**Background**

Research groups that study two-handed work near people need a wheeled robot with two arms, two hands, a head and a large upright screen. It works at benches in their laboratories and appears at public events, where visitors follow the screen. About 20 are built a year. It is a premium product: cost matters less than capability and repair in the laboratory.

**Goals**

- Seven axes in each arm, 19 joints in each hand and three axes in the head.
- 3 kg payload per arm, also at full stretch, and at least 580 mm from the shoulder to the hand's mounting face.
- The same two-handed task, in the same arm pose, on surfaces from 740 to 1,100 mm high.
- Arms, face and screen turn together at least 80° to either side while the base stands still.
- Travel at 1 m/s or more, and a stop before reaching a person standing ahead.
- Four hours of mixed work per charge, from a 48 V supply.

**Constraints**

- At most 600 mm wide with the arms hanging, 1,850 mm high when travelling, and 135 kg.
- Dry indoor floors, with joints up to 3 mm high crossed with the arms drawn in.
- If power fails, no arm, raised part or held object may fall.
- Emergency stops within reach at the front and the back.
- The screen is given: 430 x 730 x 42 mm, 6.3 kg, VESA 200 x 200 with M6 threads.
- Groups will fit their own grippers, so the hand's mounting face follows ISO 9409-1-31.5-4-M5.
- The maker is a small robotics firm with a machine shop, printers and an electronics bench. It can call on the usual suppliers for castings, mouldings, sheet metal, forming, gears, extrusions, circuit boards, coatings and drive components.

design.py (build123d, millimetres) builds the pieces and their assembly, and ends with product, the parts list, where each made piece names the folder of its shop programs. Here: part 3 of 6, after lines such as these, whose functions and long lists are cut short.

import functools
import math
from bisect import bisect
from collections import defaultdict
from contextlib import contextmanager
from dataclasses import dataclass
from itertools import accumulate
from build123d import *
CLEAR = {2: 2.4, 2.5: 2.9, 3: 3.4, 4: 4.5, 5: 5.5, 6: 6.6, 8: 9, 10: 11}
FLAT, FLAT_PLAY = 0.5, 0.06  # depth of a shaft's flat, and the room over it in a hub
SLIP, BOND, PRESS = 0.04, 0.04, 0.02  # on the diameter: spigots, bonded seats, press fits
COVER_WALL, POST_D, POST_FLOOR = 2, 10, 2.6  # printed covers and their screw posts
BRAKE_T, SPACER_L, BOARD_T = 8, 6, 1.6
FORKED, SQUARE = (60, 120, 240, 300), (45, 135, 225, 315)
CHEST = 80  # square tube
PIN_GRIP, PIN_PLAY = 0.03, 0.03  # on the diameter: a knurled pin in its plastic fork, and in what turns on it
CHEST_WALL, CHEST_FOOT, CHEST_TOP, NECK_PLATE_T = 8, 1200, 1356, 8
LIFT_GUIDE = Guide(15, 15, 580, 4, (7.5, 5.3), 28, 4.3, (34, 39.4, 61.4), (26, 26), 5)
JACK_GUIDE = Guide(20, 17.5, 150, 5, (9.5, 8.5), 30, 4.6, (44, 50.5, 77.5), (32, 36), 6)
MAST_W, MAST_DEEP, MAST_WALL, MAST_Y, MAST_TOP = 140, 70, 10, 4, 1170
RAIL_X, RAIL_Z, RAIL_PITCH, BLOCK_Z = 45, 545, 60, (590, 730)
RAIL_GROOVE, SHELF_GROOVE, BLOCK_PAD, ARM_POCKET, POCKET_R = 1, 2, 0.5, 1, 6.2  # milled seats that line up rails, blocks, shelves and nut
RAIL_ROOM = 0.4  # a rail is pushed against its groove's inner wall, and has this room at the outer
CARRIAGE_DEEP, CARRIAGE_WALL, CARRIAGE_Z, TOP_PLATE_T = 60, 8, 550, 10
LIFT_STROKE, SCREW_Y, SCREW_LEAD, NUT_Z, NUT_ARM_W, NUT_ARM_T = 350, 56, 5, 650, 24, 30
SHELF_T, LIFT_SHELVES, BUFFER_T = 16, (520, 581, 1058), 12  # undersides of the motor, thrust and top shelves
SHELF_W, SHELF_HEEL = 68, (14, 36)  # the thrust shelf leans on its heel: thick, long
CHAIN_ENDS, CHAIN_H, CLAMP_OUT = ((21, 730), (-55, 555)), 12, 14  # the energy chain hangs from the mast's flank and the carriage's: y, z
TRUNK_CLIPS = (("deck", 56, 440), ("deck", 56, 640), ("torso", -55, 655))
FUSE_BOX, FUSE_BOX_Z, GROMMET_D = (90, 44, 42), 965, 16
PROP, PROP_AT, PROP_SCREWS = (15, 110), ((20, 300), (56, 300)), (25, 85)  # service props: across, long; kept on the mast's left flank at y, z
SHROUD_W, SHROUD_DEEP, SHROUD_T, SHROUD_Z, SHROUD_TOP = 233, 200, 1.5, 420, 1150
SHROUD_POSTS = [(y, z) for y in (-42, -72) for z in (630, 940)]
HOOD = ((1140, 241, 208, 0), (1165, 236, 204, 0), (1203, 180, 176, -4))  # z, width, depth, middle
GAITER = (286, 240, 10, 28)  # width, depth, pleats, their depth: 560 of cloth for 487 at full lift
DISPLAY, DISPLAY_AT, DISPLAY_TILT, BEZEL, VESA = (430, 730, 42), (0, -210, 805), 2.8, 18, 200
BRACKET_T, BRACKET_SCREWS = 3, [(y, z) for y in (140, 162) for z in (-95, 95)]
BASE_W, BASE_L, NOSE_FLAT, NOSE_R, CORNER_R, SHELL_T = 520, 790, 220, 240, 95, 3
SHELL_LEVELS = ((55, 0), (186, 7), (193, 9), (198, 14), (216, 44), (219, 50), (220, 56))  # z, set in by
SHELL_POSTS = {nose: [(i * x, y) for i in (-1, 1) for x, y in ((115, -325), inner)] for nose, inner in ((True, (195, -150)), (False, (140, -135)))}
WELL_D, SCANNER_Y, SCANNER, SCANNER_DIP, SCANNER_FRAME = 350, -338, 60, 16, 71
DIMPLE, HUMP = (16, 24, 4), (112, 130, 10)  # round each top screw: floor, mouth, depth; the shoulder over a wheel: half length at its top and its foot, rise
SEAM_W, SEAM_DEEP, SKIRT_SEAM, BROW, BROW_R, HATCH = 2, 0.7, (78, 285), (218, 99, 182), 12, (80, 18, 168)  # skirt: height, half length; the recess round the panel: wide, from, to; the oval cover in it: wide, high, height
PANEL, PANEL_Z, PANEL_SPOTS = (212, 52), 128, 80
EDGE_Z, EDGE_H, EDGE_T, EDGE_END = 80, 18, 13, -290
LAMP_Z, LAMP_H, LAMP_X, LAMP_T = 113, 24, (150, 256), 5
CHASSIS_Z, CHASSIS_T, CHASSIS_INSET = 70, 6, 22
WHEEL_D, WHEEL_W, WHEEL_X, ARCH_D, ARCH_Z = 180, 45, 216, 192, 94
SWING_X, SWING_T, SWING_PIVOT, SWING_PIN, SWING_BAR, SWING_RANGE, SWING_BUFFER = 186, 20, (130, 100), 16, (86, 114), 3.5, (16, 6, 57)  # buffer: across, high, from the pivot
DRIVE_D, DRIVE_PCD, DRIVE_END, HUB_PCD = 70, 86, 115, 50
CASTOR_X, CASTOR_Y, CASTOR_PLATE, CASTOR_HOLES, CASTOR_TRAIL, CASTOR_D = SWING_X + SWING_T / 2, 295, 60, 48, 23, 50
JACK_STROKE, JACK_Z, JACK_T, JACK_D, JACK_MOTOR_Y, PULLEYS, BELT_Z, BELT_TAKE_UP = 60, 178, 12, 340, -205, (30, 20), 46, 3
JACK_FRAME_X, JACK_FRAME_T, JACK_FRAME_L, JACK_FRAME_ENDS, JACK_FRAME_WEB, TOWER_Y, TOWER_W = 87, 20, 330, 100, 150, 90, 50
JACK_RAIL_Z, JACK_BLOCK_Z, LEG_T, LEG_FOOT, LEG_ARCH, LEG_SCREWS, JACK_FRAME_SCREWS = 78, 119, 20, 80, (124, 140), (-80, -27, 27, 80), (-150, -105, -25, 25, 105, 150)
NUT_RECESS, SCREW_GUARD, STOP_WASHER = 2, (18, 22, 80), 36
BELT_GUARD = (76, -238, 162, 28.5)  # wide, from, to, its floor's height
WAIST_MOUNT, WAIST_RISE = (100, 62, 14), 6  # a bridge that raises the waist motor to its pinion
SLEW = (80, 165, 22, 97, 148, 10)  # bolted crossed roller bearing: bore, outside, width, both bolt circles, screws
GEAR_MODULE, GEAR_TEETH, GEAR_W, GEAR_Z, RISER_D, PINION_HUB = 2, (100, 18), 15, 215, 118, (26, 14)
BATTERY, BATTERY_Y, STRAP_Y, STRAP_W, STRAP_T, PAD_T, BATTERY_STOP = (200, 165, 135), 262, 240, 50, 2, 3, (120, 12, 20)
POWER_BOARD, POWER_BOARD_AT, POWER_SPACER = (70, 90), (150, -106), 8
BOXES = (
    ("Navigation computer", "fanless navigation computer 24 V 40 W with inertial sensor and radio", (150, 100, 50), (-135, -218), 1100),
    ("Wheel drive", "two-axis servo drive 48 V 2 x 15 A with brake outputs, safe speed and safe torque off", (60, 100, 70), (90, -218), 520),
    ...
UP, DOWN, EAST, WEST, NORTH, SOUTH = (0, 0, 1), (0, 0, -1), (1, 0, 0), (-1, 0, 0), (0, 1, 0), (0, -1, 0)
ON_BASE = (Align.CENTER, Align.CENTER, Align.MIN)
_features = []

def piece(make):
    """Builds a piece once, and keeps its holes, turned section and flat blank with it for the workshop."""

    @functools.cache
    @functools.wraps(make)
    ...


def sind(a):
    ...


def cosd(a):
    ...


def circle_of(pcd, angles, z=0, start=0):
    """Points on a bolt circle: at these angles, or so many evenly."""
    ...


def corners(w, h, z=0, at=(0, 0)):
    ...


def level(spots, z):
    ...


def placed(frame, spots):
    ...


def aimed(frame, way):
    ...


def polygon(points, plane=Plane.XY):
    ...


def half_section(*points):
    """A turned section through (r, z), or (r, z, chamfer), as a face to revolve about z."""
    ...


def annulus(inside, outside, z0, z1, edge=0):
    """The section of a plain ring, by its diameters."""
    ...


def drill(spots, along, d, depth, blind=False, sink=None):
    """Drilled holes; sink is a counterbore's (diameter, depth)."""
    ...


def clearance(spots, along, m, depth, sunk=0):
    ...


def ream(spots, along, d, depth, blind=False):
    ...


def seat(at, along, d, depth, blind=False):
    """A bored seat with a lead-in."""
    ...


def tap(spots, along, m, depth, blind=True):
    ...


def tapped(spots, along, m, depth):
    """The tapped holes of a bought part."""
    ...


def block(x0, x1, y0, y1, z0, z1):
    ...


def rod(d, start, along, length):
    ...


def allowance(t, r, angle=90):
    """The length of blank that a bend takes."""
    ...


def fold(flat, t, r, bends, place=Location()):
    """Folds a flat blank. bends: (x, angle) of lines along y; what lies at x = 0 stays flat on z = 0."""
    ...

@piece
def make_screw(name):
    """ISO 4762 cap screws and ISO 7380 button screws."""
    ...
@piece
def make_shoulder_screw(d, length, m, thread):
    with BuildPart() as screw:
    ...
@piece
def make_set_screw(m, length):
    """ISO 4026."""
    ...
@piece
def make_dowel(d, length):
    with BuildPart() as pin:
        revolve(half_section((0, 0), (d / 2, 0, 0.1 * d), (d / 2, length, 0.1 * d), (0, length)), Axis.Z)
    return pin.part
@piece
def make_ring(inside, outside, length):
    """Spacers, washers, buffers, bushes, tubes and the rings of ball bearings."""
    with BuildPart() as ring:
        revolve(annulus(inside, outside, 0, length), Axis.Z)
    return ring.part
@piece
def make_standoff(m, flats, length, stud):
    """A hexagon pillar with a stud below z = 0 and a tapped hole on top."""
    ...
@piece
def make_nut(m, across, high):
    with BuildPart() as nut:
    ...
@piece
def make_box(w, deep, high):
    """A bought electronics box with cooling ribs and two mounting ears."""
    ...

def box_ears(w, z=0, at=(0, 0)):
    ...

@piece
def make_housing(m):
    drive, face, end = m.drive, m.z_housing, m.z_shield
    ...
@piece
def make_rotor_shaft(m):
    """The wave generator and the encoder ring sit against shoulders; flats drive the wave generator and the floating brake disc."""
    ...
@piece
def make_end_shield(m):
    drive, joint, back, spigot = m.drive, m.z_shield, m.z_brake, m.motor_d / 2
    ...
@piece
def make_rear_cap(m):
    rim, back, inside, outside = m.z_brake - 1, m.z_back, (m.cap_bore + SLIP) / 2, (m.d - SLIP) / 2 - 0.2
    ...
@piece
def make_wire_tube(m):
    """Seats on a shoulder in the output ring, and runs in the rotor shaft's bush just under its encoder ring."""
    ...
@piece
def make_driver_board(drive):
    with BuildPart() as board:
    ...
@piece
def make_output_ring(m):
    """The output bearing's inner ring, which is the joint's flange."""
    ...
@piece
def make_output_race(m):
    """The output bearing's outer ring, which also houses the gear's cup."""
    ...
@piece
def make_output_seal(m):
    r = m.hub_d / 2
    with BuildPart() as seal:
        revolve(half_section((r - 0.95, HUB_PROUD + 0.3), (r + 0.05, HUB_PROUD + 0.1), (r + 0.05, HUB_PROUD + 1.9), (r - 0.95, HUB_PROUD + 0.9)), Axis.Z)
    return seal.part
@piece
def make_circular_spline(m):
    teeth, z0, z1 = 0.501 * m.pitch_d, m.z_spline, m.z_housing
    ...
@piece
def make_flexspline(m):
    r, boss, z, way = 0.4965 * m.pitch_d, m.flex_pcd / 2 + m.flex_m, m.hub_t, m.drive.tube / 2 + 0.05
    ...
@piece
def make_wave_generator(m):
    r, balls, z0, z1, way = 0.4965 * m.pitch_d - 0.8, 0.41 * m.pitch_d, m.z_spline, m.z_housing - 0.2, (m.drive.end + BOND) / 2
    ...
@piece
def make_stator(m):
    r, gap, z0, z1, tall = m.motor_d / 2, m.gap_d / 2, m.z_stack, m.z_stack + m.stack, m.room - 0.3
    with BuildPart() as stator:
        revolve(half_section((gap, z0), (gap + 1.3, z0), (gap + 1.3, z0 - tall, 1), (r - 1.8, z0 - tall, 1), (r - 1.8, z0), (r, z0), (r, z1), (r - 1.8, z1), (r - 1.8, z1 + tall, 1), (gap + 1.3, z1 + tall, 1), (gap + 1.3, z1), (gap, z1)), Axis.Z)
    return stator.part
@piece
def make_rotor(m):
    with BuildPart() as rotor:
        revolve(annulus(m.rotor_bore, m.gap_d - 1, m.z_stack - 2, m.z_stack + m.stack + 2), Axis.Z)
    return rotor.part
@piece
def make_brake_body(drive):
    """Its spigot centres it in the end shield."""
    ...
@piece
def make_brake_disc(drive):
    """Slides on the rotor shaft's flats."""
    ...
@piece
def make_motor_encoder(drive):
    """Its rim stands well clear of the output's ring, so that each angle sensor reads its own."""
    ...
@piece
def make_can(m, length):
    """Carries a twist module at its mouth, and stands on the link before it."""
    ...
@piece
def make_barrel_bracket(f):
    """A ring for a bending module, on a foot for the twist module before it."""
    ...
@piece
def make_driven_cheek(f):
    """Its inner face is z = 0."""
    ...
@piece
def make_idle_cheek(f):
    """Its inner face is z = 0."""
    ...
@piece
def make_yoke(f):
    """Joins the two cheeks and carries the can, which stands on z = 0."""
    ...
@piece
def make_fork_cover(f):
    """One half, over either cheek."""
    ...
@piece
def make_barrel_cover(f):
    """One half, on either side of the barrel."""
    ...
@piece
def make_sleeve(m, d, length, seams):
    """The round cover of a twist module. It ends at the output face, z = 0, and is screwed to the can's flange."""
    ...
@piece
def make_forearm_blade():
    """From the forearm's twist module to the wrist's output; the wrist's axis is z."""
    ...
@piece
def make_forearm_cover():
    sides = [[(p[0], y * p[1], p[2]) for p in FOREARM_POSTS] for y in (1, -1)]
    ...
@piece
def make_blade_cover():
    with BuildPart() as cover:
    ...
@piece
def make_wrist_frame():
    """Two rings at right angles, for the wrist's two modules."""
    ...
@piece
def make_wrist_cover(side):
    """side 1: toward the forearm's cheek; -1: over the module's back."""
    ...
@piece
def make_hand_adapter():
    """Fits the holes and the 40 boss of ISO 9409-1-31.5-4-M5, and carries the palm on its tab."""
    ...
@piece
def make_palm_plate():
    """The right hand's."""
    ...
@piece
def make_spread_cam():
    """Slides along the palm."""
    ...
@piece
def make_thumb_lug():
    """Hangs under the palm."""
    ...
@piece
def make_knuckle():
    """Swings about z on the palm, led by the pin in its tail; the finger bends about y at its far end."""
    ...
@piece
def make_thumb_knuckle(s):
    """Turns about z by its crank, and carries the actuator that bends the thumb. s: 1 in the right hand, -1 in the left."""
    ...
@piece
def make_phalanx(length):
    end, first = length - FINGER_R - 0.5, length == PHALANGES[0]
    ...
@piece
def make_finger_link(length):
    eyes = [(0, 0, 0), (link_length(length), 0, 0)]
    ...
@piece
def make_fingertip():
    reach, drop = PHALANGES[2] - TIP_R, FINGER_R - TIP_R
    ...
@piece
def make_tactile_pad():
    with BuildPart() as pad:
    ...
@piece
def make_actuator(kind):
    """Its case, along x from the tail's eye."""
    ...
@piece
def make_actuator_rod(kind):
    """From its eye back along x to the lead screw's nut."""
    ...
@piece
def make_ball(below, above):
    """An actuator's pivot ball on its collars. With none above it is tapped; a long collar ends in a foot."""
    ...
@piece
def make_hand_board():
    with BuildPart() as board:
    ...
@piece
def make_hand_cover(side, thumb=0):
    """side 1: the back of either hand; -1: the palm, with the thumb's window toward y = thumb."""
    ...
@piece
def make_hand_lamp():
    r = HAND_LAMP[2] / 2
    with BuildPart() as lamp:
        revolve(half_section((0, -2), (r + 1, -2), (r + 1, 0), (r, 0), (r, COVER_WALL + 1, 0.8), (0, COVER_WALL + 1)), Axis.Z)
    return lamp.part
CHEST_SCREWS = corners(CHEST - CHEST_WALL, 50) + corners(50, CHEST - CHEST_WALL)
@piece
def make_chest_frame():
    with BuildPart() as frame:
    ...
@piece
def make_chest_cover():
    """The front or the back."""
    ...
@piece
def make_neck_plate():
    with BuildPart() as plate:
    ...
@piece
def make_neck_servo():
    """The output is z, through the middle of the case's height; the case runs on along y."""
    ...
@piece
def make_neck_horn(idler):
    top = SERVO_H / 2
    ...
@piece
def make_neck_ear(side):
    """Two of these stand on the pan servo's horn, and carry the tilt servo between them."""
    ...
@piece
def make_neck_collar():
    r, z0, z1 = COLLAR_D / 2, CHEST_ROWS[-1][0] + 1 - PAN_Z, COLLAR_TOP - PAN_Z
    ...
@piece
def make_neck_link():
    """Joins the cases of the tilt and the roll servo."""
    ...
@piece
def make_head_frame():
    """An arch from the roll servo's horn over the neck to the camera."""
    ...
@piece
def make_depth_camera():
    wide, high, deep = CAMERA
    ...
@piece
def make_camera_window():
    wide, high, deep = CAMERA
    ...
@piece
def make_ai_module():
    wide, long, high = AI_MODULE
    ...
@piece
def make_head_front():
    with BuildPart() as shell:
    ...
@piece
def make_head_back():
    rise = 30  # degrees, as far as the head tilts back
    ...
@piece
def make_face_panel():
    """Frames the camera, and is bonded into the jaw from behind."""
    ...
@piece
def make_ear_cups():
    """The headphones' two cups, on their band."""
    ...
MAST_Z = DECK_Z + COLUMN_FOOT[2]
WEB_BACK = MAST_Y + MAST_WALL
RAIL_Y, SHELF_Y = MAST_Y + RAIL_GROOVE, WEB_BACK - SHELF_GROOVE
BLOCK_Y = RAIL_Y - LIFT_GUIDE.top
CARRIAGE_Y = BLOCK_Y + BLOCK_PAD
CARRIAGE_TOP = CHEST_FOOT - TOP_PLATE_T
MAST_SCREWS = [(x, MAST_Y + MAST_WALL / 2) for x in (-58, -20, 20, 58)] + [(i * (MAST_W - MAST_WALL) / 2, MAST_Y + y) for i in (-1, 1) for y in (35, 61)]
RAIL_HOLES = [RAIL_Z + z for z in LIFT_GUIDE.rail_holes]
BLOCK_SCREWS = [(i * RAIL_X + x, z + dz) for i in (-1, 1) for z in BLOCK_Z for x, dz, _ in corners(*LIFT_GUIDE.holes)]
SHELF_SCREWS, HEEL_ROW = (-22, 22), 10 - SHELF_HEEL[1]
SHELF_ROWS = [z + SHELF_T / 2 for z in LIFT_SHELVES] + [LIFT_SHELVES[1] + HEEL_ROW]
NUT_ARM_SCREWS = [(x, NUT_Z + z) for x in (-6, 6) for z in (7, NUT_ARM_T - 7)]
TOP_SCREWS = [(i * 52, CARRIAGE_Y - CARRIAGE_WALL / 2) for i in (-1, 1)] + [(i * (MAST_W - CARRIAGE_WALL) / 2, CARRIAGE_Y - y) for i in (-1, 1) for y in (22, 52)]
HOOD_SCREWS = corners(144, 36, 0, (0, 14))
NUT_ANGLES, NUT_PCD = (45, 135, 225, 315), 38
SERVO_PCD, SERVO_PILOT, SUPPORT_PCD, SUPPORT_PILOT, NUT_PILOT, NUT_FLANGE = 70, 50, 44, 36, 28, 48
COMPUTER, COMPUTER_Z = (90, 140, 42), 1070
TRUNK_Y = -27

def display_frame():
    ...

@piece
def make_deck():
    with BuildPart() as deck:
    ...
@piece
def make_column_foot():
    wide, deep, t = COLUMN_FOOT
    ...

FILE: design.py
def channel(wide, deep, wall):
    """A channel's section, with its back on y = 0 and its flanges toward +y."""
    w = wide / 2
    return polygon([(-w, 0), (w, 0), (w, deep), (w - wall, deep), (w - wall, wall), (wall - w, wall), (wall - w, deep), (-w, deep)])


def web_seats(y, deep, spots, wide, high):
    """Milled seats round (x, z), from the face at y."""
    with BuildSketch(Plane.XZ.offset(-y)) as seats:
        with Locations(*spots):
            RectangleRounded(wide, high, POCKET_R)
    extrude(seats.sketch, amount=-deep, mode=Mode.SUBTRACT)


def flank(y, z):
    """On the column's right flank, with z pointing out and x up."""
    return Plane(origin=(-MAST_W / 2, y, z), x_dir=UP, z_dir=WEST).location


def clamp_screws(count, z=0):
    return [(6 + 12 * k, 11, z) for k in range(count)]


def flank_holes(link):
    """Where the chain's end and the trunk's clips are screwed on."""
    clamps = [(CHAIN_ENDS[link == "torso"], 2)] + [(at, 1) for on, *at in TRUNK_CLIPS if on == link]
    return [p for at, count in clamps for p in placed(flank(*at), clamp_screws(count))]


@piece
def make_cable_clamp(d, count):
    """A clip, or the end bracket of the energy chain; the cable runs along x."""
    with BuildPart() as clamp:
        add(block(0, 12 * count, -8, 16, 0, CLAMP_OUT + 8))
        drill([(0, 0, CLAMP_OUT)], EAST, d, 12 * count)
        clearance(clamp_screws(count), UP, 4, CLAMP_OUT + 8)
    return clamp.part


@piece
def make_mast():
    with BuildPart() as mast:
        extrude(channel(MAST_W, MAST_DEEP, MAST_WALL).moved(Pos(0, MAST_Y, MAST_Z)), MAST_TOP - MAST_Z, dir=UP)
        with BuildSketch(Plane.XZ):  # the nut arm's slot
            with Locations((0, NUT_Z + (NUT_ARM_T + LIFT_STROKE) / 2)):
                RectangleRounded(30, NUT_ARM_T + LIFT_STROKE + 2 * BUFFER_T, 8.5)
            with Locations((0, MAST_Z + 60)):
                SlotCenterToCenter(30, 30, rotation=90)
        extrude(amount=-WEB_BACK, mode=Mode.SUBTRACT)
        web_seats(MAST_Y, RAIL_GROOVE, [(i * (RAIL_X + RAIL_ROOM / 2), RAIL_Z + LIFT_GUIDE.long / 2) for i in (-1, 1)], LIFT_GUIDE.wide + RAIL_ROOM, LIFT_GUIDE.long + 14)
        for z, heel in zip(LIFT_SHELVES, (0, SHELF_HEEL[1], 0)):
            web_seats(WEB_BACK, -SHELF_GROOVE, [(0, z + (SHELF_T - heel) / 2)], SHELF_W + 14, SHELF_T + heel + 2 * SLIP)
        tap([(i * RAIL_X, RAIL_Y, z) for i in (-1, 1) for z in RAIL_HOLES], NORTH, 4, WEB_BACK - RAIL_Y, blind=False)
        clearance([(x, MAST_Y, z) for x in SHELF_SCREWS for z in SHELF_ROWS], NORTH, 6, SHELF_Y - MAST_Y)
        ream([(0, MAST_Y, z) for z in SHELF_ROWS[:3]], NORTH, 5 + PIN_PLAY, SHELF_Y - MAST_Y)
        tap(flank_holes("deck"), EAST, 4, MAST_WALL, blind=False)
        tap([(MAST_W / 2, y, z + dz) for y, z in PROP_AT for dz in PROP_SCREWS], WEST, 4, MAST_WALL, blind=False)
        tap(level(MAST_SCREWS, MAST_Z), UP, 6, 14)
    return mast.part


@piece
def make_prop():
    """Carries the raised deck in service. It stands on a shell post, over the screw's head; a flat lies against the mast."""
    d, long = PROP
    with BuildPart() as prop:
        Cylinder(d / 2, long, align=ON_BASE)
        add(block(-d, 1 - d / 2, -d, d, -1, long + 1), mode=Mode.SUBTRACT)
        seat((0, 0, 0), UP, 10.5, 3.5, blind=True)
        clearance([(d / 2, 0, z) for z in PROP_SCREWS], WEST, 4, d - 1, 5)
    return prop.part


def bracket_spots(x):
    return placed(display_frame(), [(x, y, z) for y, z in BRACKET_SCREWS])


@piece
def make_carriage():
    front = CARRIAGE_Y - CARRIAGE_WALL
    with BuildPart() as carriage:
        extrude(channel(MAST_W, CARRIAGE_DEEP, CARRIAGE_WALL).moved(Pos(0, CARRIAGE_Y, CARRIAGE_Z) * Rot(0, 0, 180)), CARRIAGE_TOP - CARRIAGE_Z, dir=UP)
        with BuildSketch(Plane.XZ):
            with Locations((0, 855)):
                SlotCenterToCenter(80, 70, rotation=90)
            with Locations((0, CARRIAGE_TOP)):  # the cables' way into the chest
                RectangleRounded(48, 90, 10)
        extrude(amount=-front, mode=Mode.SUBTRACT)
        web_seats(CARRIAGE_Y, -BLOCK_PAD, [(i * RAIL_X, z) for i in (-1, 1) for z in BLOCK_Z], LIFT_GUIDE.block[0] + 0.2, LIFT_GUIDE.block[1] + 14)
        web_seats(CARRIAGE_Y, -BLOCK_PAD - ARM_POCKET, [(0, NUT_Z + NUT_ARM_T / 2)], NUT_ARM_W + 2 * SLIP, NUT_ARM_T + 14)
        clearance([(x, BLOCK_Y, z) for x, z in BLOCK_SCREWS], SOUTH, 4, BLOCK_Y - front)
        clearance([(x, BLOCK_Y - ARM_POCKET, z) for x, z in NUT_ARM_SCREWS], SOUTH, 5, BLOCK_Y - ARM_POCKET - front)
        tap([(x, CARRIAGE_Y, z) for size, z in ((COMPUTER, COMPUTER_Z), (FUSE_BOX, FUSE_BOX_Z)) for x, _, _ in box_ears(size[0])], SOUTH, 4, CARRIAGE_WALL, blind=False)
        tap(flank_holes("torso"), EAST, 4, CARRIAGE_WALL, blind=False)
        drill([(-MAST_W / 2, CHAIN_ENDS[1][0], FUSE_BOX_Z)], EAST, GROMMET_D, CARRIAGE_WALL)
        for i in (-1, 1):
            tap(bracket_spots(i * MAST_W / 2), (-i, 0, 0), 5, CARRIAGE_WALL, blind=False)
            tap([(i * MAST_W / 2, y, z) for y, z in SHROUD_POSTS], (-i, 0, 0), 4, CARRIAGE_WALL, blind=False)
        tap(level(TOP_SCREWS, CARRIAGE_TOP), DOWN, 5, 11)
    return carriage.part


@piece
def make_top_plate():
    with BuildPart() as plate:
        with BuildSketch(Plane.XY.offset(CHEST_FOOT)):
            with Locations((0, -19)):
                RectangleRounded(158, 128, 10)
            with Locations((0, 0)):
                RectangleRounded(44, 40, 10, mode=Mode.SUBTRACT)
        extrude(amount=-TOP_PLATE_T)
        clearance(level(TOP_SCREWS, CHEST_FOOT), DOWN, 5, TOP_PLATE_T, 5.5)
        clearance(level(CHEST_SCREWS, CARRIAGE_TOP), UP, 5, TOP_PLATE_T, 5.5)
        tap(level(HOOD_SCREWS, CHEST_FOOT), DOWN, 3, TOP_PLATE_T, blind=False)
    return plate.part


@piece
def make_lift_shelf(kind):
    """Stands out from the mast's web, round the ball screw at z."""
    root = SHELF_Y - SCREW_Y
    with BuildPart() as shelf:
        with BuildSketch():
            with Locations((0, (root + 33) / 2)):
                Rectangle(SHELF_W, 33 - root)
            fillet(vertices().group_by(Axis.Y)[-1], 8)
        extrude(amount=SHELF_T)
        tap([(x, root, SHELF_T / 2) for x in SHELF_SCREWS], NORTH, 6, 13.6)
        ream([(0, root, SHELF_T / 2)], NORTH, 5 - PRESS, 5, blind=True)
        if kind == "motor":
            seat((0, 0, 0), UP, SERVO_PILOT, SHELF_T)
            tap(circle_of(SERVO_PCD, SQUARE), UP, 4, SHELF_T, blind=False)
        elif kind == "thrust":
            add(block(-SHELF_W / 2, SHELF_W / 2, root, root + SHELF_HEEL[0], -SHELF_HEEL[1], 0))
            tap([(x, root, HEEL_ROW) for x in SHELF_SCREWS], NORTH, 6, SHELF_HEEL[0], blind=False)
            seat((0, 0, 0), UP, SUPPORT_PILOT, SHELF_T)
            tap(circle_of(SUPPORT_PCD, SQUARE), UP, 4, SHELF_T, blind=False)
        else:
            Cylinder(11, SHELF_T, align=ON_BASE, mode=Mode.SUBTRACT)
            seat((0, 0, SHELF_T), DOWN, 26.01, 9, blind=True)  # bearing 6000, which floats
    return shelf.part


@piece
def make_nut_arm():
    """Reaches from the carriage through the mast to the ball nut at z."""
    reach = SCREW_Y - BLOCK_Y + ARM_POCKET
    with BuildPart() as arm:
        with BuildSketch():
            Circle(26)
            with Locations((0, -reach / 2)):
                Rectangle(NUT_ARM_W, reach)
            fillet([v for v in vertices() if -30 < v.Y < -1 and abs(abs(v.X) - NUT_ARM_W / 2) < 0.01], 6.5)
        extrude(amount=NUT_ARM_T)
        seat((0, 0, 0), UP, NUT_PILOT + SLIP, NUT_ARM_T)
        tap(circle_of(NUT_PCD, NUT_ANGLES), UP, 5, 11)
        tap([(x, -reach, z - NUT_Z) for x, z in NUT_ARM_SCREWS], NORTH, 5, 11)
    return arm.part


def rail_section(g, play=0):
    w, waist = g.wide / 2 + play, g.wide / 2 - 2 + play
    half = [(w, 0), (w, g.high - 11 + play), (waist, g.high - 9 + play), (waist, g.high - 6 - play), (w, g.high - 4 - play), (w, g.high + play)]
    return polygon(half + [(-x, y) for x, y in half[::-1]])


@piece
def make_rail(g):
    with BuildPart() as rail:
        extrude(rail_section(g), g.long, dir=UP)
        drill([(0, g.high, z) for z in g.rail_holes], SOUTH, CLEAR[g.screw_m], g.high, sink=g.sink)
    return rail.part


@piece
def make_rail_block(g):
    w, short, long = (v / 2 for v in g.block)
    with BuildPart() as carriage:
        add(block(-w, w, g.under, g.top, -short, short))
        add(block(0.5 - w, w - 0.5, g.under, g.top - 1, -long, long))
        extrude(rail_section(g, 0.05), long, both=True, mode=Mode.SUBTRACT)
        tapped([(x, g.top, z) for x, z, _ in corners(*g.holes)], SOUTH, g.screw_m, g.depth)
    return carriage.part


@piece
def make_ball_screw(thread, drive_end, floating):
    """16 x 5. Its shoulder on the fixed bearing is z = 0."""
    top = [(10.01 / 2, thread), (10.01 / 2, thread + floating, 0.5), (0, thread + floating)] if floating else [(0, thread)]
    with BuildPart() as screw:
        revolve(half_section((0, -36 - drive_end), (5, -36 - drive_end, 0.5), (5, -36), (12.01 / 2, -36, 0.3), (12.01 / 2, 0), (7.97, 0), (7.97, thread, 0.5), *top), Axis.Z)
        add(block(5 - FLAT, 6, -5, 5, -37 - drive_end, -37), mode=Mode.SUBTRACT)
    return screw.part


@piece
def make_ball_nut():
    """The flange lies under z = 0, and the body stands above it."""
    with BuildPart() as nut:
        revolve(half_section((8, -10), (NUT_FLANGE / 2, -10), (NUT_FLANGE / 2, 0), (14, 0), (14, 40, 0.5), (8, 40)), Axis.Z)
        Box(60, 40, 100, mode=Mode.INTERSECT)
        clearance(circle_of(NUT_PCD, NUT_ANGLES), DOWN, 5, 10)
    return nut.part


@piece
def make_support_housing():
    """A flanged fixed support for a ball screw. The flange lies under z = 0, and the pilot stands above it."""
    with BuildPart() as housing:
        revolve(half_section((12.05, -10), (27, -10, 0.5), (27, 0), (17.98, 0), (17.98, 17, 0.5), (12.05, 17)), Axis.Z)
        clearance(circle_of(SUPPORT_PCD, SQUARE), DOWN, 4, 10)
    return housing.part


@piece
def make_support_sleeve():
    """Its paired bearings' inner rings and the lock nut."""
    with BuildPart() as sleeve:
        revolve(half_section((6, -16), (13, -16, 0.5), (13, -10.05), (12, -10.05), (12, 17.05), (13, 17.05), (13, 19), (6, 19)), Axis.Z)
    return sleeve.part


@piece
def make_servo_motor(length, shaft):
    """A 60 mm servo or gear motor under its flange face, z = 0."""
    with BuildPart() as motor:
        with BuildSketch():
            RectangleRounded(60, 60, 4)
        extrude(amount=-length)
        with BuildSketch(Plane.XY.offset(-7)):  # room for the screws
            with GridLocations(60, 60, 2, 2):
                RectangleRounded(20, 20, 4.5)
        extrude(amount=-length, mode=Mode.SUBTRACT)
        Cylinder((SERVO_PILOT - SLIP) / 2, 3, align=ON_BASE)
        drill([(0, 0, 3)], DOWN, shaft + 0.06, length - 20)
        clearance(circle_of(SERVO_PCD, SQUARE), DOWN, 4, 7)
    return motor.part


@piece
def make_motor_shaft(length, d, out):
    with BuildPart() as shaft:
        revolve(half_section((0, 24 - length), (d / 2, 24 - length), (d / 2, out, 0.5), (0, out)), Axis.Z)
        add(block(d / 2 - FLAT, d, -d, d, out - 16, out), mode=Mode.SUBTRACT)
    return shaft.part


@piece
def make_coupling():
    with BuildPart() as coupling:
        revolve(half_section((7, 0), (16, 0, 0.5), (16, 10), (14, 10), (14, 16), (16, 16), (16, 26, 0.5), (5, 26), (5, 13), (7, 13)), Axis.Z)
        tapped([(0, 16, 5)], SOUTH, 4, 9.5)
        tapped([(0, 16, 21)], SOUTH, 4, 11.5)
    return coupling.part


@piece
def make_shroud():
    """One half; turned over, it is the other."""
    t, r, high = SHROUD_T, 2 * SHROUD_T, SHROUD_TOP - SHROUD_Z
    line = SHROUD_DEEP / 2 - t - r + allowance(t, r) / 2
    end = line + allowance(t, r) / 2 + SHROUD_W / 2 - t - r - 0.5
    with BuildSketch() as flat:
        Rectangle(2 * end, high)
        with Locations((-end, 0)):  # the display's brackets
            RectangleRounded(MAST_W + 14, 290, 6, mode=Mode.SUBTRACT)
        with Locations(*[(y, z - SHROUD_Z - high / 2) for y, z in SHROUD_POSTS]):
            Circle(CLEAR[4] / 2 + 0.25, mode=Mode.SUBTRACT)
    with BuildPart() as shroud:
        add(fold(flat.face(), t, r, [(line, -90), (-line, -90)], Plane.YZ.offset(SHROUD_W / 2 - t).location))
    return shroud.part


def hood_skin(wall):
    tiers = [(z + (-1 if k == 0 else -3 * (k == 2)) * bool(wall), w - 2 * wall * (1 + 0.2 * k), d - 2 * wall * (1 + 0.1 * k), y) for k, (z, w, d, y) in enumerate(HOOD)]
    wires = [Wire.make_rect(w, d).fillet_2d(4 + 7 * k - wall, Wire.make_rect(w, d).vertices()) for k, (z, w, d, y) in enumerate(tiers)]
    return Solid.make_loft([wire.moved(Pos(0, y, z)) for wire, (z, _, _, y) in zip(wires, tiers)], ruled=True)


@piece
def make_hood():
    with BuildPart() as hood:
        add(hood_skin(0))
        add(hood_skin(COVER_WALL), mode=Mode.SUBTRACT)
        add(block(-CHEST / 2 - 0.5, CHEST / 2 + 0.5, -CHEST / 2 - 0.5, CHEST / 2 + 0.5, CHEST_FOOT - 1, CHEST_FOOT + 9), mode=Mode.SUBTRACT)
        clearance(level(HOOD_SCREWS, CHEST_FOOT), UP, 3, 3)
    return hood.part


@piece
def make_gaiter():
    """Pleated coated cloth between the column's foot and the shroud."""
    wide, deep, pleats, fold_in = GAITER
    count = 2 * pleats
    with BuildPart() as gaiter:
        for wall, mode in ((0, Mode.ADD), (1.5, Mode.SUBTRACT)):
            wires = []
            for k in range(count + 1):
                f = k / count
                w, d = (wide + (SHROUD_W + 3 - wide) * f, deep + (SHROUD_DEEP + 3 - deep) * f)
                more = 2 * fold_in * f * (k % 2) - 2 * fold_in * (1 - f) * (k % 2 == 0 and k > 0)
                outline = Wire.make_rect(w + more - 2 * wall, d + more - 2 * wall)
                wires.append(outline.fillet_2d(5 + 16 * (1 - f) - wall, outline.vertices()).moved(Pos(0, 0, MAST_Z + f * (SHROUD_Z + 2 - MAST_Z))))
            add(Solid.make_loft(wires, ruled=True), mode=mode)
    return gaiter.part


@piece
def make_display_case():
    """32 inch, upright. Its front is y = 0."""
    wide, high, deep = DISPLAY
    with BuildPart() as case:
        with BuildSketch(Plane.XZ):
            RectangleRounded(wide, high, 16)
        extrude(amount=-16)
        with BuildSketch(Plane.XZ.offset(-16)):
            RectangleRounded(wide - 8, high - 8, 14)
        with BuildSketch(Plane.XZ.offset(-deep)):
            RectangleRounded(wide - 110, high - 130, 24)
        loft()
        add(block(BEZEL - wide / 2, wide / 2 - BEZEL, 0, 3, BEZEL - high / 2, high / 2 - BEZEL), mode=Mode.SUBTRACT)
        tapped([(x, deep, z) for x, z, _ in corners(VESA, VESA)], SOUTH, 6, 12)  # VESA 200 x 200
    return case.part


@piece
def make_display_glass():
    wide, high, _ = DISPLAY
    with BuildPart() as glass:
        add(block(BEZEL + 1.2 - wide / 2, wide / 2 - BEZEL - 1.2, 0.5, 3, BEZEL + 1.2 - high / 2, high / 2 - BEZEL - 1.2))
    return glass.part


@piece
def make_display_bracket():
    """In the display's frame."""
    t, r, back = BRACKET_T, BRACKET_T, DISPLAY[2]
    root = back + t + r  # where the side's flat ends
    line = root - allowance(t, r) / 2
    flange = lambda x: root - allowance(t, r) - (x - MAST_W / 2 - t - r)
    origin = BRACKET_SCREWS[0][0]
    with BuildSketch() as flat:
        with Locations(((flange(VESA / 2 + 14) + BRACKET_SCREWS[-1][0] + 10) / 2 - origin, 0)):
            RectangleRounded(BRACKET_SCREWS[-1][0] + 10 - flange(VESA / 2 + 14), VESA + 30, 8)
        with Locations((112 - origin, 0)):
            RectangleRounded(80, 130, 20, mode=Mode.SUBTRACT)
        with Locations(*[(y - origin, z) for y, z in BRACKET_SCREWS]):
            Circle(CLEAR[5] / 2 + 0.25, mode=Mode.SUBTRACT)
        with Locations(*[(flange(VESA / 2) - origin, z) for z in (-VESA / 2, VESA / 2)]):
            Circle(CLEAR[6] / 2 + 0.25, mode=Mode.SUBTRACT)
    with BuildPart() as bracket:
        add(fold(flat.face(), t, r, [(line - origin, 90)], Pos(MAST_W / 2, origin, 0) * Plane.YZ.location))
    return bracket.part


# ---------------------------------------------------------------- Carrier
FLOOR_Z = CHASSIS_Z + CHASSIS_T
AXLE_Z = WHEEL_D / 2
SHELL_TOP = SHELL_LEVELS[-1][0]
SHELL_LEAN = math.degrees(math.atan2(SHELL_LEVELS[1][1], SHELL_LEVELS[1][0] - SHELL_LEVELS[0][0]))
PINION_Y = GEAR_MODULE * sum(GEAR_TEETH) / 2
JACK_TOP = JACK_Z + JACK_T
SLEW_Z = JACK_TOP
SCANNER_POSTS = corners(68, 40, 0, (0, SCANNER_Y + 8))
SCANNER_Z = FLOOR_Z + 90
PIVOT_SCREWS = [(SWING_X - 13.5, SWING_PIVOT[0] + y) for y in (-16, 16)]
STRAP_SCREWS = [(i * (BATTERY[0] / 2 + 18), STRAP_Y + y) for i in (-1, 1) for y in (-14, 14)]
POWER_SCREWS = corners(POWER_BOARD[0] - 10, POWER_BOARD[1] - 10, 0, POWER_BOARD_AT)
GUARD_WAYS = (EAST, NORTH, WEST, SOUTH)
ALL_POSTS = SHELL_POSTS[True] + [(x, -y) for x, y in SHELL_POSTS[False]]
PAD_SCREWS = (-14, 14)
TOWERS = corners(2 * JACK_FRAME_X + JACK_FRAME_T, 2 * TOWER_Y)
LEG_X = JACK_FRAME_X + RAIL_GROOVE - JACK_GUIDE.top
LEG_TOPS = [(i * (LEG_X - LEG_T / 2), y) for i in (1, -1) for y in LEG_SCREWS]
LEG_HOLES = [(LEG_X - LEG_T, y, z) for i in (-1, 1) for y, z, _ in corners(*JACK_GUIDE.holes, 0, (i * TOWER_Y, JACK_BLOCK_Z))]
MOUNT_SCREWS, MOUNT_DOWELS = corners(82, 40, 0, (0, PINION_Y)), [(x, PINION_Y) for x in (-41, 41)]
BELT_GUARD_SCREWS = corners(BELT_GUARD[0] + 24, 340, 0, (0, -30))
BATTERY_STOPS, STOP_SCREWS = [BATTERY_Y + i * (BATTERY[1] + BATTERY_STOP[1] + 1) / 2 for i in (-1, 1)], (-48, 48)


def inset_at(z):
    """How far the shell's wall has leant in at that height."""
    return (z - SHELL_LEVELS[0][0]) * math.tan(math.radians(SHELL_LEAN))


def plan(inset, z):
    """The carrier's outline: flat noses, which bow back into round corners."""
    turn = math.degrees(math.asin((BASE_W / 2 - NOSE_FLAT / 2 - CORNER_R) / (NOSE_R - CORNER_R)))
    bow = (NOSE_FLAT / 2, BASE_L / 2 - NOSE_R)
    corner = (BASE_W / 2 - CORNER_R, bow[1] + (NOSE_R - CORNER_R) * cosd(turn))
    on = lambda centre, r, a, i, j: (i * (centre[0] + (r - inset) * sind(a)), j * (centre[1] + (r - inset) * cosd(a)), z)
    edges = []
    for i, j in ((1, 1), (1, -1), (-1, -1), (-1, 1)):
        arcs = [[on(bow, NOSE_R, a, i, j) for a in (0, turn / 2, turn)], [on(corner, CORNER_R, a, i, j) for a in (turn, 45 + turn / 2, 90)]]
        arcs = arcs if i == j else [a[::-1] for a in arcs[::-1]]
        end = arcs[-1][-1]
        edges += [*(Edge.make_three_point_arc(*a) for a in arcs), Edge.make_line(end, (end[0], -end[1], z) if i == j else (-end[0], end[1], z))]
    return Wire(edges)


def shell_skin(wall):
    """The whole carrier's skin, set in by wall."""
    levels = [Vector(inset, z) for z, inset in SHELL_LEVELS] + [Vector(100, SHELL_TOP)]
    normals = [Vector((b - a).Y, -(b - a).X).normalized() for a, b in zip(levels, levels[1:])]
    shifts = [Vector(1 / normals[0].X, 0)] + [(a + b) / (1 + a.dot(b)) for a, b in zip(normals, normals[1:])]
    return Solid.make_loft([plan((p + s * wall).X, (p + s * wall).Y) for p, s in zip(levels, shifts)], ruled=True)


def scanner_dip(wall):
    """The hollow in the nose through which the scanner looks out."""
    outline = lambda more, z: Wire.make_polygon([(x, y, z) for x, y in ((-40 - more, SCANNER_Y + 38 + more), (-62 - more, -420), (62 + more, -420), (40 + more, SCANNER_Y + 38 + more))])
    return Solid.make_loft([outline(0.4 * wall, SHELL_TOP - SCANNER_DIP - wall), outline(26 + 1.4 * wall, SHELL_TOP + 10)], ruled=True)


def wheel_humps(wall):
    """The shoulders stand higher over the wheels."""
    top, foot, rise = HUMP
    z0, z1 = SHELL_LEVELS[1][0] - 10, SHELL_TOP - 1 - wall
    side = [(BASE_W / 2 - inset_at(z) - 1 - wall, z) for z in (z0, SHELL_LEVELS[2][0] + rise - 0.6 * wall)] + [(BASE_W / 2 - 38 - 0.25 * wall, z1)]
    along = [(foot + 8 - 1.2 * wall, z0), (top - 0.5 * wall, z1)]
    whole = lambda half, plane: Solid.extrude(polygon(half + [(-a, z) for a, z in half[::-1]], plane.offset(-BASE_W)), plane.z_dir * 2 * BASE_W)
    hump = (whole(side, Plane.XZ) & whole(along, Plane.YZ)).solid()
    return hump.fillet(2 * SHELL_T - wall, [e for e in hump.edges() if abs(e.center().X) > side[1][0] and z0 + 1 < e.center().Z < side[1][1] - 1])


def shell_form(wall, nose):
    """The skin with what is formed into it."""
    floor, mouth, deep = DIMPLE
    dimples = [Solid.make_cone(floor / 2 + 0.4 * wall, mouth / 2 + 1 + 1.4 * wall, deep + 1 + wall, Plane((x, y, SHELL_TOP - deep - wall))) for x, y in SHELL_POSTS[nose]]
    return shell_skin(wall).fuse(wheel_humps(wall)).cut(*dimples, *[scanner_dip(wall)] * nose)


def panel_frame():
    """z points out of the nose, and y up."""
    return Pos(0, inset_at(PANEL_Z) - BASE_L / 2, PANEL_Z) * Rot(90 - SHELL_LEAN, 0, 0)


def lamp_frame(i):
    """z points out of the corner."""
    return Pos(i * (BASE_W / 2 - 58), 24 - BASE_L / 2, LAMP_Z) * Rot(0, 0, i * 28) * Rot(90, 0, 0)

@piece
def make_shell(nose):
    """Half of the carrier's shell: the nose, or (turned round) the tail."""
    with BuildPart() as shell:
        add(shell_form(0, nose))
        add(shell_form(SHELL_T, nose), mode=Mode.SUBTRACT)
        split(bisect_by=Plane.XZ.offset(0.5))
        Cylinder(WELL_D / 2, 3 * SHELL_TOP, mode=Mode.SUBTRACT)
        with BuildSketch(Plane.YZ):
            with Locations((0, ARCH_Z - 50)):
                SlotCenterToCenter(100, ARCH_D, rotation=90)
        extrude(amount=BASE_W, both=True, mode=Mode.SUBTRACT)
        with BuildSketch(Plane.XZ.offset(BASE_L / 2)):
            with Locations((0, PANEL_Z)):
                RectangleRounded(*PANEL, 7)
        extrude(amount=-20, mode=Mode.SUBTRACT)
        if nose:
            with BuildSketch(Plane.XY.offset(SHELL_TOP)):
                with Locations((0, SCANNER_Y)):
                    RectangleRounded(SCANNER + 3, SCANNER + 3, 6.2)
            extrude(amount=-SCANNER_DIP - 8, mode=Mode.SUBTRACT)
            with BuildSketch(Plane(panel_frame())):
                with Locations((0, (BROW[1] + BROW[2]) / 2 - PANEL_Z)):
                    RectangleRounded(BROW[0], BROW[2] - BROW[1], BROW_R)
            extrude(amount=SEAM_DEEP, both=True, mode=Mode.SUBTRACT)
            with BuildSketch(Plane(panel_frame())):
                with Locations((0, HATCH[2] - PANEL_Z)):
                    SlotOverall(HATCH[0] + SEAM_W, HATCH[1] + SEAM_W)
                    SlotOverall(HATCH[0] - SEAM_W, HATCH[1] - SEAM_W, mode=Mode.SUBTRACT)
            extrude(amount=-2 * SEAM_DEEP, mode=Mode.SUBTRACT)
        z, long = SKIRT_SEAM
        with BuildSketch(*[Plane.YZ.offset(i * (BASE_W / 2 - inset_at(z))) for i in (-1, 1)]):
            with Locations((0, z)):
                SlotCenterToCenter(2 * long, SEAM_W)
        extrude(amount=SEAM_DEEP, both=True, mode=Mode.SUBTRACT)
        drill(level(SHELL_POSTS[nose], SHELL_TOP - DIMPLE[2]), DOWN, 7, SHELL_T)
        for i in (-1, 1):  # the lamps' and the safety edge's leads
            drill(placed(lamp_frame(i), [(0, 0, 5)]), aimed(lamp_frame(i), DOWN), 6, 22)
        drill([(0, -BASE_L / 2, EDGE_Z + EDGE_H / 2)], NORTH, 6, 10)
    return shell.part


@piece
def make_panel(nose):
    """Fills the shell's window, and is bonded to it from inside."""
    wide, high = PANEL
    with BuildPart() as panel:
        with BuildSketch(Plane.XY.offset(-SHELL_T - 0.2)):
            RectangleRounded(wide + 6, high + 14, 6)
        extrude(amount=-2)
        with BuildSketch(Plane.XY.offset(-SHELL_T - 0.2)):
            RectangleRounded(wide - 1.5, high - 1.5, 6.5)
        extrude(amount=2.2)
        drill([(-PANEL_SPOTS, 0, -1), (PANEL_SPOTS, 0, -1)], DOWN, 22.3, 5)  # 22 mm panel fittings
        if nose:  # the dock's contacts lie in a shallow funnel
            Box(64, 28, 20, mode=Mode.SUBTRACT)
            for z, size in ((-1, (124, 46)), (-4, (76, 34))):
                with BuildSketch(Plane.XY.offset(z)):
                    RectangleRounded(*size, 3)
            loft(mode=Mode.SUBTRACT)
    return panel.part


@piece
def make_panel_fitting(kind):
    """22 mm: the stop button, the capped charging socket and the main switch."""
    head = {
        "stop": [(14.7, 0), (14.7, 5), (9, 5), (9, 8), (15, 8), (15, 15), (12, 19), (0, 20)],
        "socket": [(15, 0), (15, 3), (16, 3), (16, 12, 2), (0, 12)],
        "switch": [(14, 0), (14, 3, 1), (10, 3), (10, 5, 1), (0, 5)],
    }[kind]
    with BuildPart() as fitting:
        revolve(half_section((0, -38), (11, -38, 1), (11, 0), *head), Axis.Z)
    _features[-1]["holes"].append(dict(kind="male", at=(0, 0, 0), along=DOWN, d=22, depth=38, pitch=1.5))
    return fitting.part


@piece
def make_panel_nut():
    with BuildPart() as nut:
        with BuildSketch():
            RegularPolygon(13.5, 6, major_radius=False)
            Circle(11, mode=Mode.SUBTRACT)
        extrude(amount=-5)
    _features[-1]["holes"].append(dict(kind="tap", at=(0, 0, 0), along=DOWN, d=22, depth=5, pitch=1.5))
    return nut.part


@piece
def make_dock_contacts():
    with BuildPart() as contacts:
        add([block(-31.7, 31.7, -13.7, 13.7, -20, -2), block(-38, 38, -19, 19, -8, -SHELL_T - 2.25)])
        with Locations((0, 0, -2)), GridLocations(26, 1, 2, 1):
            Cylinder(8, 6, mode=Mode.SUBTRACT)
    return contacts.part


def wall_band(z0, z1, out):
    """A band on the shell's leaning wall, out thick."""
    loft_at = lambda more, a, b: Solid.make_loft([plan(inset_at(z) - more, z) for z in (a, b)], ruled=True)
    return loft_at(out, z0, z1).cut(loft_at(0.1, z0 - 1, z1 + 1))


@piece
def make_safety_edge():
    z0, z1 = EDGE_Z, EDGE_Z + EDGE_H
    with BuildPart() as edge:
        add(Solid.make_loft([plan(inset_at(z) - out, z) for z, out in ((z0, 0.5 * EDGE_T), (z0 + 3, 0.85 * EDGE_T), (z0 + 7, EDGE_T), (z1 - 7, EDGE_T), (z1 - 3, 0.85 * EDGE_T), (z1, 0.5 * EDGE_T))], ruled=True))
        add(Solid.make_loft([plan(inset_at(z) - 0.1, z) for z in (z0 - 1, z1 + 1)], ruled=True), mode=Mode.SUBTRACT)
        split(bisect_by=Plane.XZ.offset(-EDGE_END))
    return edge.part


@piece
def make_lamp_lens():
    """For the right of the nose; the left one is its mirror image."""
    with BuildPart() as lens:
        add(wall_band(LAMP_Z - LAMP_H, LAMP_Z + LAMP_H, LAMP_T))
        for out, more in ((-30, -14), (15, 32)):  # the ends fan out, square to the wall
            with BuildSketch(Plane(lamp_frame(1)).offset(out)):
                with Locations((-4, 0)):
                    SlotOverall(LAMP_X[1] - LAMP_X[0] + more, LAMP_H)
        loft(mode=Mode.INTERSECT)
        add(lamp_room(0.4), mode=Mode.SUBTRACT)
    return lens.part


def lamp_room(more):
    window = block(-44 - more, 30 + more, -5 - more, 5 + more, -40, 40).moved(lamp_frame(1))
    inner = Solid.make_loft([plan(inset_at(z) - 2.4 - more, z) for z in (LAMP_Z - 9, LAMP_Z + 9)], ruled=True)
    return inner & window


@piece
def make_lamp_strip():
    with BuildPart() as strip:
        add(lamp_room(0))
        add(Solid.make_loft([plan(inset_at(z) - 0.1, z) for z in (LAMP_Z - 10, LAMP_Z + 10)], ruled=True), mode=Mode.SUBTRACT)
    return strip.part


@piece
def make_mirrored(make):
    with BuildPart() as other:
        add(mirror(make(), Plane.YZ, mode=Mode.PRIVATE))
    return other.part


@piece
def make_scanner():
    with BuildPart() as scanner:
        with BuildSketch():
            RectangleRounded(SCANNER, SCANNER, 4)
        extrude(amount=SHELL_TOP - 8 - SCANNER_Z)
        revolve(half_section((0, 0), (22, 0), (22, SHELL_TOP + 28 - SCANNER_Z), (25, SHELL_TOP + 30 - SCANNER_Z), (25, SHELL_TOP + 38 - SCANNER_Z, 2), (0, SHELL_TOP + 38 - SCANNER_Z)), Axis.Z)
        with Locations((0, 8, 0)):
            Box(SCANNER + 16, 50, 3, align=ON_BASE)
        clearance([(x, y - SCANNER_Y, 0) for x, y, _ in SCANNER_POSTS], UP, 3, 3)
    return scanner.part


@piece
def make_scanner_frame():
    with BuildPart() as frame:
        with BuildSketch():
            RectangleRounded(SCANNER_FRAME, SCANNER_FRAME, 5)
            RectangleRounded(SCANNER + 1, SCANNER + 1, 4, mode=Mode.SUBTRACT)
        extrude(amount=SCANNER_DIP - 7)
    return frame.part


@piece
def make_chassis():
    with BuildPart() as chassis:
        with BuildSketch(Plane.XY.offset(FLOOR_Z)):
            add(Face(plan(CHASSIS_INSET, 0)))
            for i in (-1, 1):  # the drive units, wheels and rear castors
                for x, long in ((DRIVE_END - 6, DRIVE_D + 10), (SWING_X - 4, 120), (WHEEL_X - 4, ARCH_D + 4)):
                    with Locations((i * (x + 100), 0)):
                        RectangleRounded(200, long, 6, mode=Mode.SUBTRACT)
                with Locations((i * (CASTOR_X + 30), CASTOR_Y + 30)):
                    RectangleRounded(CASTOR_PLATE + 70, CASTOR_PLATE + 72, 6, mode=Mode.SUBTRACT)
            with Locations((0, PINION_Y)):
                RectangleRounded(68, 68, 8, mode=Mode.SUBTRACT)
            Circle(18.2, mode=Mode.SUBTRACT)
            with Locations((0, JACK_MOTOR_Y)):  # the jack's motor slides in these to tension the belt
                SlotCenterToCenter(BELT_TAKE_UP, SERVO_PILOT + 0.6, rotation=90, mode=Mode.SUBTRACT)
                with Locations(*circle_of(SERVO_PCD, SQUARE)):
                    SlotCenterToCenter(BELT_TAKE_UP, CHASSIS_T, rotation=90, mode=Mode.SUBTRACT)
            with Locations((0, BATTERY_Y)):
                RectangleRounded(BATTERY[0] - 70, BATTERY[1] - 60, 20, mode=Mode.SUBTRACT)
        extrude(amount=-CHASSIS_T)
        both = lambda spots: [(i * x, y) for i in (-1, 1) for x, y in spots]
        clearance(level(both(PIVOT_SCREWS + [(TOWERS[0][0], y) for y in JACK_FRAME_SCREWS]), FLOOR_Z), DOWN, 8, CHASSIS_T)
        clearance(level(ALL_POSTS, FLOOR_Z), DOWN, 5, CHASSIS_T)
        holes = {
            6: [p for at in both([(CASTOR_X, -CASTOR_Y)]) for p in corners(CASTOR_HOLES, CASTOR_HOLES, 0, at)],
            5: STRAP_SCREWS + [(x, y) for x in STOP_SCREWS for y in BATTERY_STOPS],
            4: circle_of(SUPPORT_PCD, SQUARE) + BELT_GUARD_SCREWS + [p for _, _, size, at, _ in BOXES for p in box_ears(size[0], 0, at)],
            3: POWER_SCREWS + SCANNER_POSTS,
        }
        for m, spots in holes.items():
            tap(level(spots, FLOOR_Z), DOWN, m, CHASSIS_T, blind=False)
    return chassis.part


@piece
def make_shell_post():
    high = SHELL_TOP - DIMPLE[2] - SHELL_T - FLOOR_Z
    with BuildPart() as post:
        Cylinder(7, high, align=ON_BASE)
        tap([(0, 0, 0)], UP, 5, 12)
        tap([(0, 0, high)], DOWN, 5, 12)
    return post.part


@piece
def make_pivot_block():
    """The swing arm's pivot is x, from the block's middle."""
    low = FLOOR_Z - SWING_PIVOT[1]
    with BuildPart() as pivot:
        with BuildSketch(Plane.YZ):
            Polygon((-24, low), (24, low), (24, -2), (10, 15), (-10, 15), (-24, -2), align=None)
            fillet(vertices().filter_by_position(Axis.Y, -3, 20), 5)
        extrude(amount=13.5 - 0.1, both=True)
        tap([(13.4, 0, 0)], WEST, 12, 26.8, blind=False)
        tap([(0, y - SWING_PIVOT[0], low) for _, y in PIVOT_SCREWS], UP, 8, 16)
    return pivot.part


@piece
def make_swing_arm():
    """In its own plane: x along the carrier and y up, from the axle."""
    low, high = (z - AXLE_Z for z in SWING_BAR)
    pivot, end = (SWING_PIVOT[0], SWING_PIVOT[1] - AXLE_Z), CASTOR_Y + PAD_SCREWS[1] + 12
    with BuildPart() as arm:
        with BuildSketch():
            Circle(DRIVE_PCD / 2 + 8)
            with Locations((end / 2, (low + high) / 2)):
                Rectangle(end, high - low)
            with Locations(pivot):
                Circle(SWING_PIN + 4)
            fillet([v for v in vertices() if min(abs(v.Y - low), abs(v.Y - high)) < 0.01 and v.X < end - 1], 6.5)
        extrude(amount=SWING_T / 2 - 0.1, both=True)
        seat((0, 0, SWING_T / 2 - 0.1), DOWN, DRIVE_D + SLIP, SWING_T - 0.2)
        seat((*pivot, SWING_T / 2 - 0.1), DOWN, SWING_PIN + 2 - PRESS, SWING_T - 0.2)
        tap(circle_of(DRIVE_PCD, SQUARE, SWING_T / 2 - 0.1), DOWN, 6, SWING_T - 0.2, blind=False)
        clearance([(CASTOR_Y + y, high, 0) for y in PAD_SCREWS], SOUTH, 8, high - low)
    return arm.part


@piece
def make_castor_pad():
    """Carries a rear castor under the swing arm's tail."""
    high = SWING_BAR[0] - CHASSIS_Z
    with BuildPart() as pad:
        Box(CASTOR_PLATE, CASTOR_PLATE, high, align=ON_BASE)
        tap(corners(CASTOR_HOLES, CASTOR_HOLES), UP, 6, 9)
        tap([(0, y, high) for y in PAD_SCREWS], DOWN, 8, high, blind=False)
    return pad.part


@piece
def make_wheel_motor():
    """Along z, outward, from the swing arm's outer face."""
    inboard = DRIVE_END - SWING_X - SWING_T
    with BuildPart() as motor:
        revolve(half_section((0, inboard), (DRIVE_D / 2 - 3, inboard, 2), (DRIVE_D / 2 - 3, -SWING_T), (DRIVE_D / 2, -SWING_T, 0.5), (DRIVE_D / 2, 0), (DRIVE_PCD / 2 + 7, 0), (DRIVE_PCD / 2 + 7, 7), (DRIVE_D / 2, 7), (DRIVE_D / 2, 36), (20.03, 36), (20.03, 6), (0, 6)), Axis.Z)
        clearance(circle_of(DRIVE_PCD, SQUARE), UP, 6, 7)
    return motor.part


@piece
def make_wheel_hub():
    with BuildPart() as hub:
        revolve(half_section((0, 6.5), (20, 6.5), (20, 36.2), (32, 36.2), (32, 46), (10, 46), (10, 50, 0.5), (0, 50)), Axis.Z)
        tapped(circle_of(HUB_PCD, 6, 46), DOWN, 6, 9)
    return hub.part


WHEEL_IN = WHEEL_X - SWING_X - SWING_T


@piece
def make_wheel_disc():
    r, out = WHEEL_D / 2 - 12, WHEEL_IN + WHEEL_W
    with BuildPart() as disc:
        revolve(half_section((10.02, 46), (r - 6, 46, 3), (r - 6, WHEEL_IN), (r, WHEEL_IN), (r, out), (r - 5, out), (r - 6, out - 1), (10.02, out - 1)), Axis.Z)
        clearance(circle_of(HUB_PCD, 6, out - 1), DOWN, 6, out - 47, 4)
        drill(circle_of(2 * r - 30, 12, out - 1), DOWN, 7, out - 47)
    return disc.part


@piece
def make_tyre():
    with BuildPart() as tyre:
        revolve(annulus(WHEEL_D - 24, WHEEL_D, WHEEL_IN, WHEEL_IN + WHEEL_W, 3), Axis.Z)
    return tyre.part


@piece
def make_castor_plate():
    with BuildPart() as plate:
        with BuildSketch():
            RectangleRounded(CASTOR_PLATE, CASTOR_PLATE, 5)
        extrude(amount=-2)
        revolve(half_section((0, -2), (20, -2), (20, -6), (6, -6), (6, -11), (9, -11), (9, -13), (0, -13)), Axis.Z)
        drill(corners(CASTOR_HOLES, CASTOR_HOLES), DOWN, 6.4, 2)
    return plate.part


@piece
def make_castor_fork():
    """The wheel trails toward +y."""
    axle = CASTOR_D / 2 - CHASSIS_Z
    with BuildPart() as fork:
        revolve(annulus(12.1, 40, -10.9, -6.1), Axis.Z)
        for x in (-14.5, 12.5):
            extrude(polygon([(-13, -10.9), (13, -10.9), (CASTOR_TRAIL + 8, axle + 2), (CASTOR_TRAIL + 4, axle - 7), (CASTOR_TRAIL - 6, axle - 7)], Plane.YZ.offset(x)), 2, dir=EAST)
        add(rod(6, (-17, CASTOR_TRAIL, axle), EAST, 34))
    return fork.part


@piece
def make_castor_wheel():
    with BuildPart() as wheel:
        revolve(half_section((3.05, -12.3), (7, -12.3), (7, -10), (CASTOR_D / 2, -10, 2), (CASTOR_D / 2, 10, 2), (7, 10), (7, 12.3), (3.05, 12.3)), Axis.Z)
    return wheel.part


@piece
def make_battery():
    with BuildPart() as battery:
        Box(*BATTERY, align=ON_BASE)
        fillet(edges().filter_by(Axis.Z) + edges().filter_by(Axis.Y).group_by(Axis.Z)[-1], 6)
        with Locations((0, STRAP_Y - BATTERY_Y, BATTERY[2])), GridLocations(1, STRAP_W + 6.6, 1, 2):  # ribs that locate the strap
            Box(BATTERY[0] - 20, 6, PAD_T - 1 + STRAP_T, align=ON_BASE)
    return battery.part


@piece
def make_battery_stop():
    """A bar before and behind the battery."""
    with BuildPart() as bar:
        Box(*BATTERY_STOP, align=ON_BASE)
        clearance([(x, 0, 0) for x in STOP_SCREWS], UP, 5, BATTERY_STOP[2])
    return bar.part


@piece
def make_pad(long, wide, thick):
    with BuildPart() as pad:
        Box(long, wide, thick, align=ON_BASE)
    return pad.part


@piece
def make_battery_strap():
    t, r, w, high = STRAP_T, STRAP_T, BATTERY[0] / 2 + 0.5, BATTERY[2] + PAD_T - 1
    bend = allowance(t, r)
    top = w - r + bend / 2
    foot = top + bend + high - 2 * r - t
    hole = foot + bend / 2 + STRAP_SCREWS[-1][0] - w - t - r
    with BuildSketch() as flat:
        RectangleRounded(2 * hole + 18, STRAP_W, 5)
        with GridLocations(2 * hole, STRAP_SCREWS[1][1] - STRAP_SCREWS[0][1], 2, 2):
            Circle(CLEAR[5] / 2 + 0.5, mode=Mode.SUBTRACT)
    with BuildPart() as strap:
        add(fold(flat.face(), t, r, [(foot, 90), (-foot, 90), (top, -90), (-top, -90)], Pos(0, 0, high)))
    return strap.part


@piece
def make_power_board():
    with BuildPart() as board:
        with BuildSketch():
            RectangleRounded(*POWER_BOARD, 3)
        extrude(amount=BOARD_T)
        drill(corners(POWER_BOARD[0] - 10, POWER_BOARD[1] - 10), UP, 3.2, BOARD_T)
    return board.part


@piece
def make_jack_frame():
    """The left one."""
    near, far, top, middle = TOWER_Y - TOWER_W / 2, TOWER_Y + TOWER_W / 2, JACK_TOP + JACK_STROKE, JACK_FRAME_X + JACK_FRAME_T / 2
    half = [(JACK_FRAME_L / 2, FLOOR_Z), (JACK_FRAME_L / 2, JACK_FRAME_ENDS), (far, JACK_FRAME_WEB - 20), (far, top), (near, top), (near, JACK_FRAME_WEB)]
    with BuildPart() as frame:
        with BuildSketch(Plane.YZ.offset(JACK_FRAME_X)):
            Polygon(*half, *[(-y, z) for y, z in half[::-1]], align=None)
            fillet(vertices().filter_by_position(Axis.Y, JACK_FRAME_ENDS - 1, JACK_FRAME_WEB + 1), 12)
        extrude(amount=JACK_FRAME_T)
        with Locations(*[(JACK_FRAME_X, i * (TOWER_Y + RAIL_ROOM / 2), 0) for i in (-1, 1)]):
            Box(2 * RAIL_GROOVE, JACK_GUIDE.wide + RAIL_ROOM, 2 * top, mode=Mode.SUBTRACT)
        tap([(JACK_FRAME_X + RAIL_GROOVE, i * TOWER_Y, JACK_RAIL_Z + z) for i in (-1, 1) for z in JACK_GUIDE.rail_holes], EAST, 5, 12.5)
        tap([(middle, y, FLOOR_Z) for y in JACK_FRAME_SCREWS], UP, 8, 16)
        tap([(middle, i * TOWER_Y, top) for i in (-1, 1)], DOWN, 6, 14)
    return frame.part


@piece
def make_jack_leg():
    """The left one."""
    with BuildPart() as leg:
        with BuildSketch(Plane.YZ.offset(LEG_X)):
            with Locations((0, (JACK_Z + LEG_FOOT) / 2)):
                Rectangle(2 * TOWER_Y + JACK_GUIDE.block[0], JACK_Z - LEG_FOOT)
            with Locations((0, LEG_FOOT)):
                RectangleRounded(LEG_ARCH[0], 2 * (LEG_ARCH[1] - LEG_FOOT), 20, mode=Mode.SUBTRACT)
        extrude(amount=-LEG_T)
        clearance(LEG_HOLES, EAST, 5, LEG_T)
        tap(level(LEG_TOPS[: len(LEG_SCREWS)], JACK_Z), DOWN, 6, 13)
    return leg.part


@piece
def make_waist_mount():
    wide, deep, high = WAIST_MOUNT
    with BuildPart() as mount:
        with BuildSketch():
            with Locations((0, PINION_Y)):
                RectangleRounded(wide, deep, 5)
        extrude(amount=high)
        with Locations((0, PINION_Y)):
            Box(deep, deep, 2 * WAIST_RISE, mode=Mode.SUBTRACT)
        seat((0, PINION_Y, WAIST_RISE), UP, SERVO_PILOT, high - WAIST_RISE)
        tap(placed(Pos(0, PINION_Y), circle_of(SERVO_PCD, SQUARE, WAIST_RISE)), UP, 4, high - WAIST_RISE, blind=False)
        clearance(MOUNT_SCREWS, UP, 5, high)
        ream(level(MOUNT_DOWELS, 0), UP, 5 + PIN_PLAY, high)
    return mount.part


@piece
def make_jack_plate():
    top, reach = JACK_T, JACK_GUIDE.high - RAIL_GROOVE
    with BuildPart() as plate:
        with BuildSketch():
            Circle(JACK_D / 2)
            with Locations(*corners(2 * JACK_FRAME_X + JACK_FRAME_T - reach, 2 * TOWER_Y)):  # the towers with their rails
                RectangleRounded(JACK_FRAME_T + reach + 4, TOWER_W + 4, 3, mode=Mode.SUBTRACT)
            with Locations((0, PINION_Y)):
                RectangleRounded(WAIST_MOUNT[1], WAIST_MOUNT[1], 4, mode=Mode.SUBTRACT)
            with Locations((0, TRUNK_Y)):
                SlotCenterToCenter(14, 14, mode=Mode.SUBTRACT)
        extrude(amount=top)
        with BuildSketch(Plane.XY.offset(top)):  # the bearing's inner ring runs clear
            Circle(SLEW[4] / 2 - 9)
            Circle(SLEW[0] / 2 - 2, mode=Mode.SUBTRACT)
        extrude(amount=-1, mode=Mode.SUBTRACT)
        seat((0, 0, 0), UP, NUT_FLANGE + SLIP, NUT_RECESS, blind=True)
        seat((0, 0, NUT_RECESS), UP, SCREW_GUARD[1] + 0.2, top - NUT_RECESS)
        tap(circle_of(SLEW[4], SLEW[5], top) + level(MOUNT_SCREWS, top), DOWN, 5, top, blind=False)
        tap(circle_of(NUT_PCD, NUT_ANGLES, top), DOWN, 5, top - NUT_RECESS, blind=False)
        clearance(level(LEG_TOPS, top), DOWN, 6, top, 7.5)
        ream(level(MOUNT_DOWELS, top), DOWN, 5 - PRESS, 5, blind=True)
        for x, y, _ in GUARD_WAYS:
            tap([(x * JACK_D / 2, y * JACK_D / 2, JACK_T / 2)], (-x, -y, 0), 4, 8)
    return plate.part
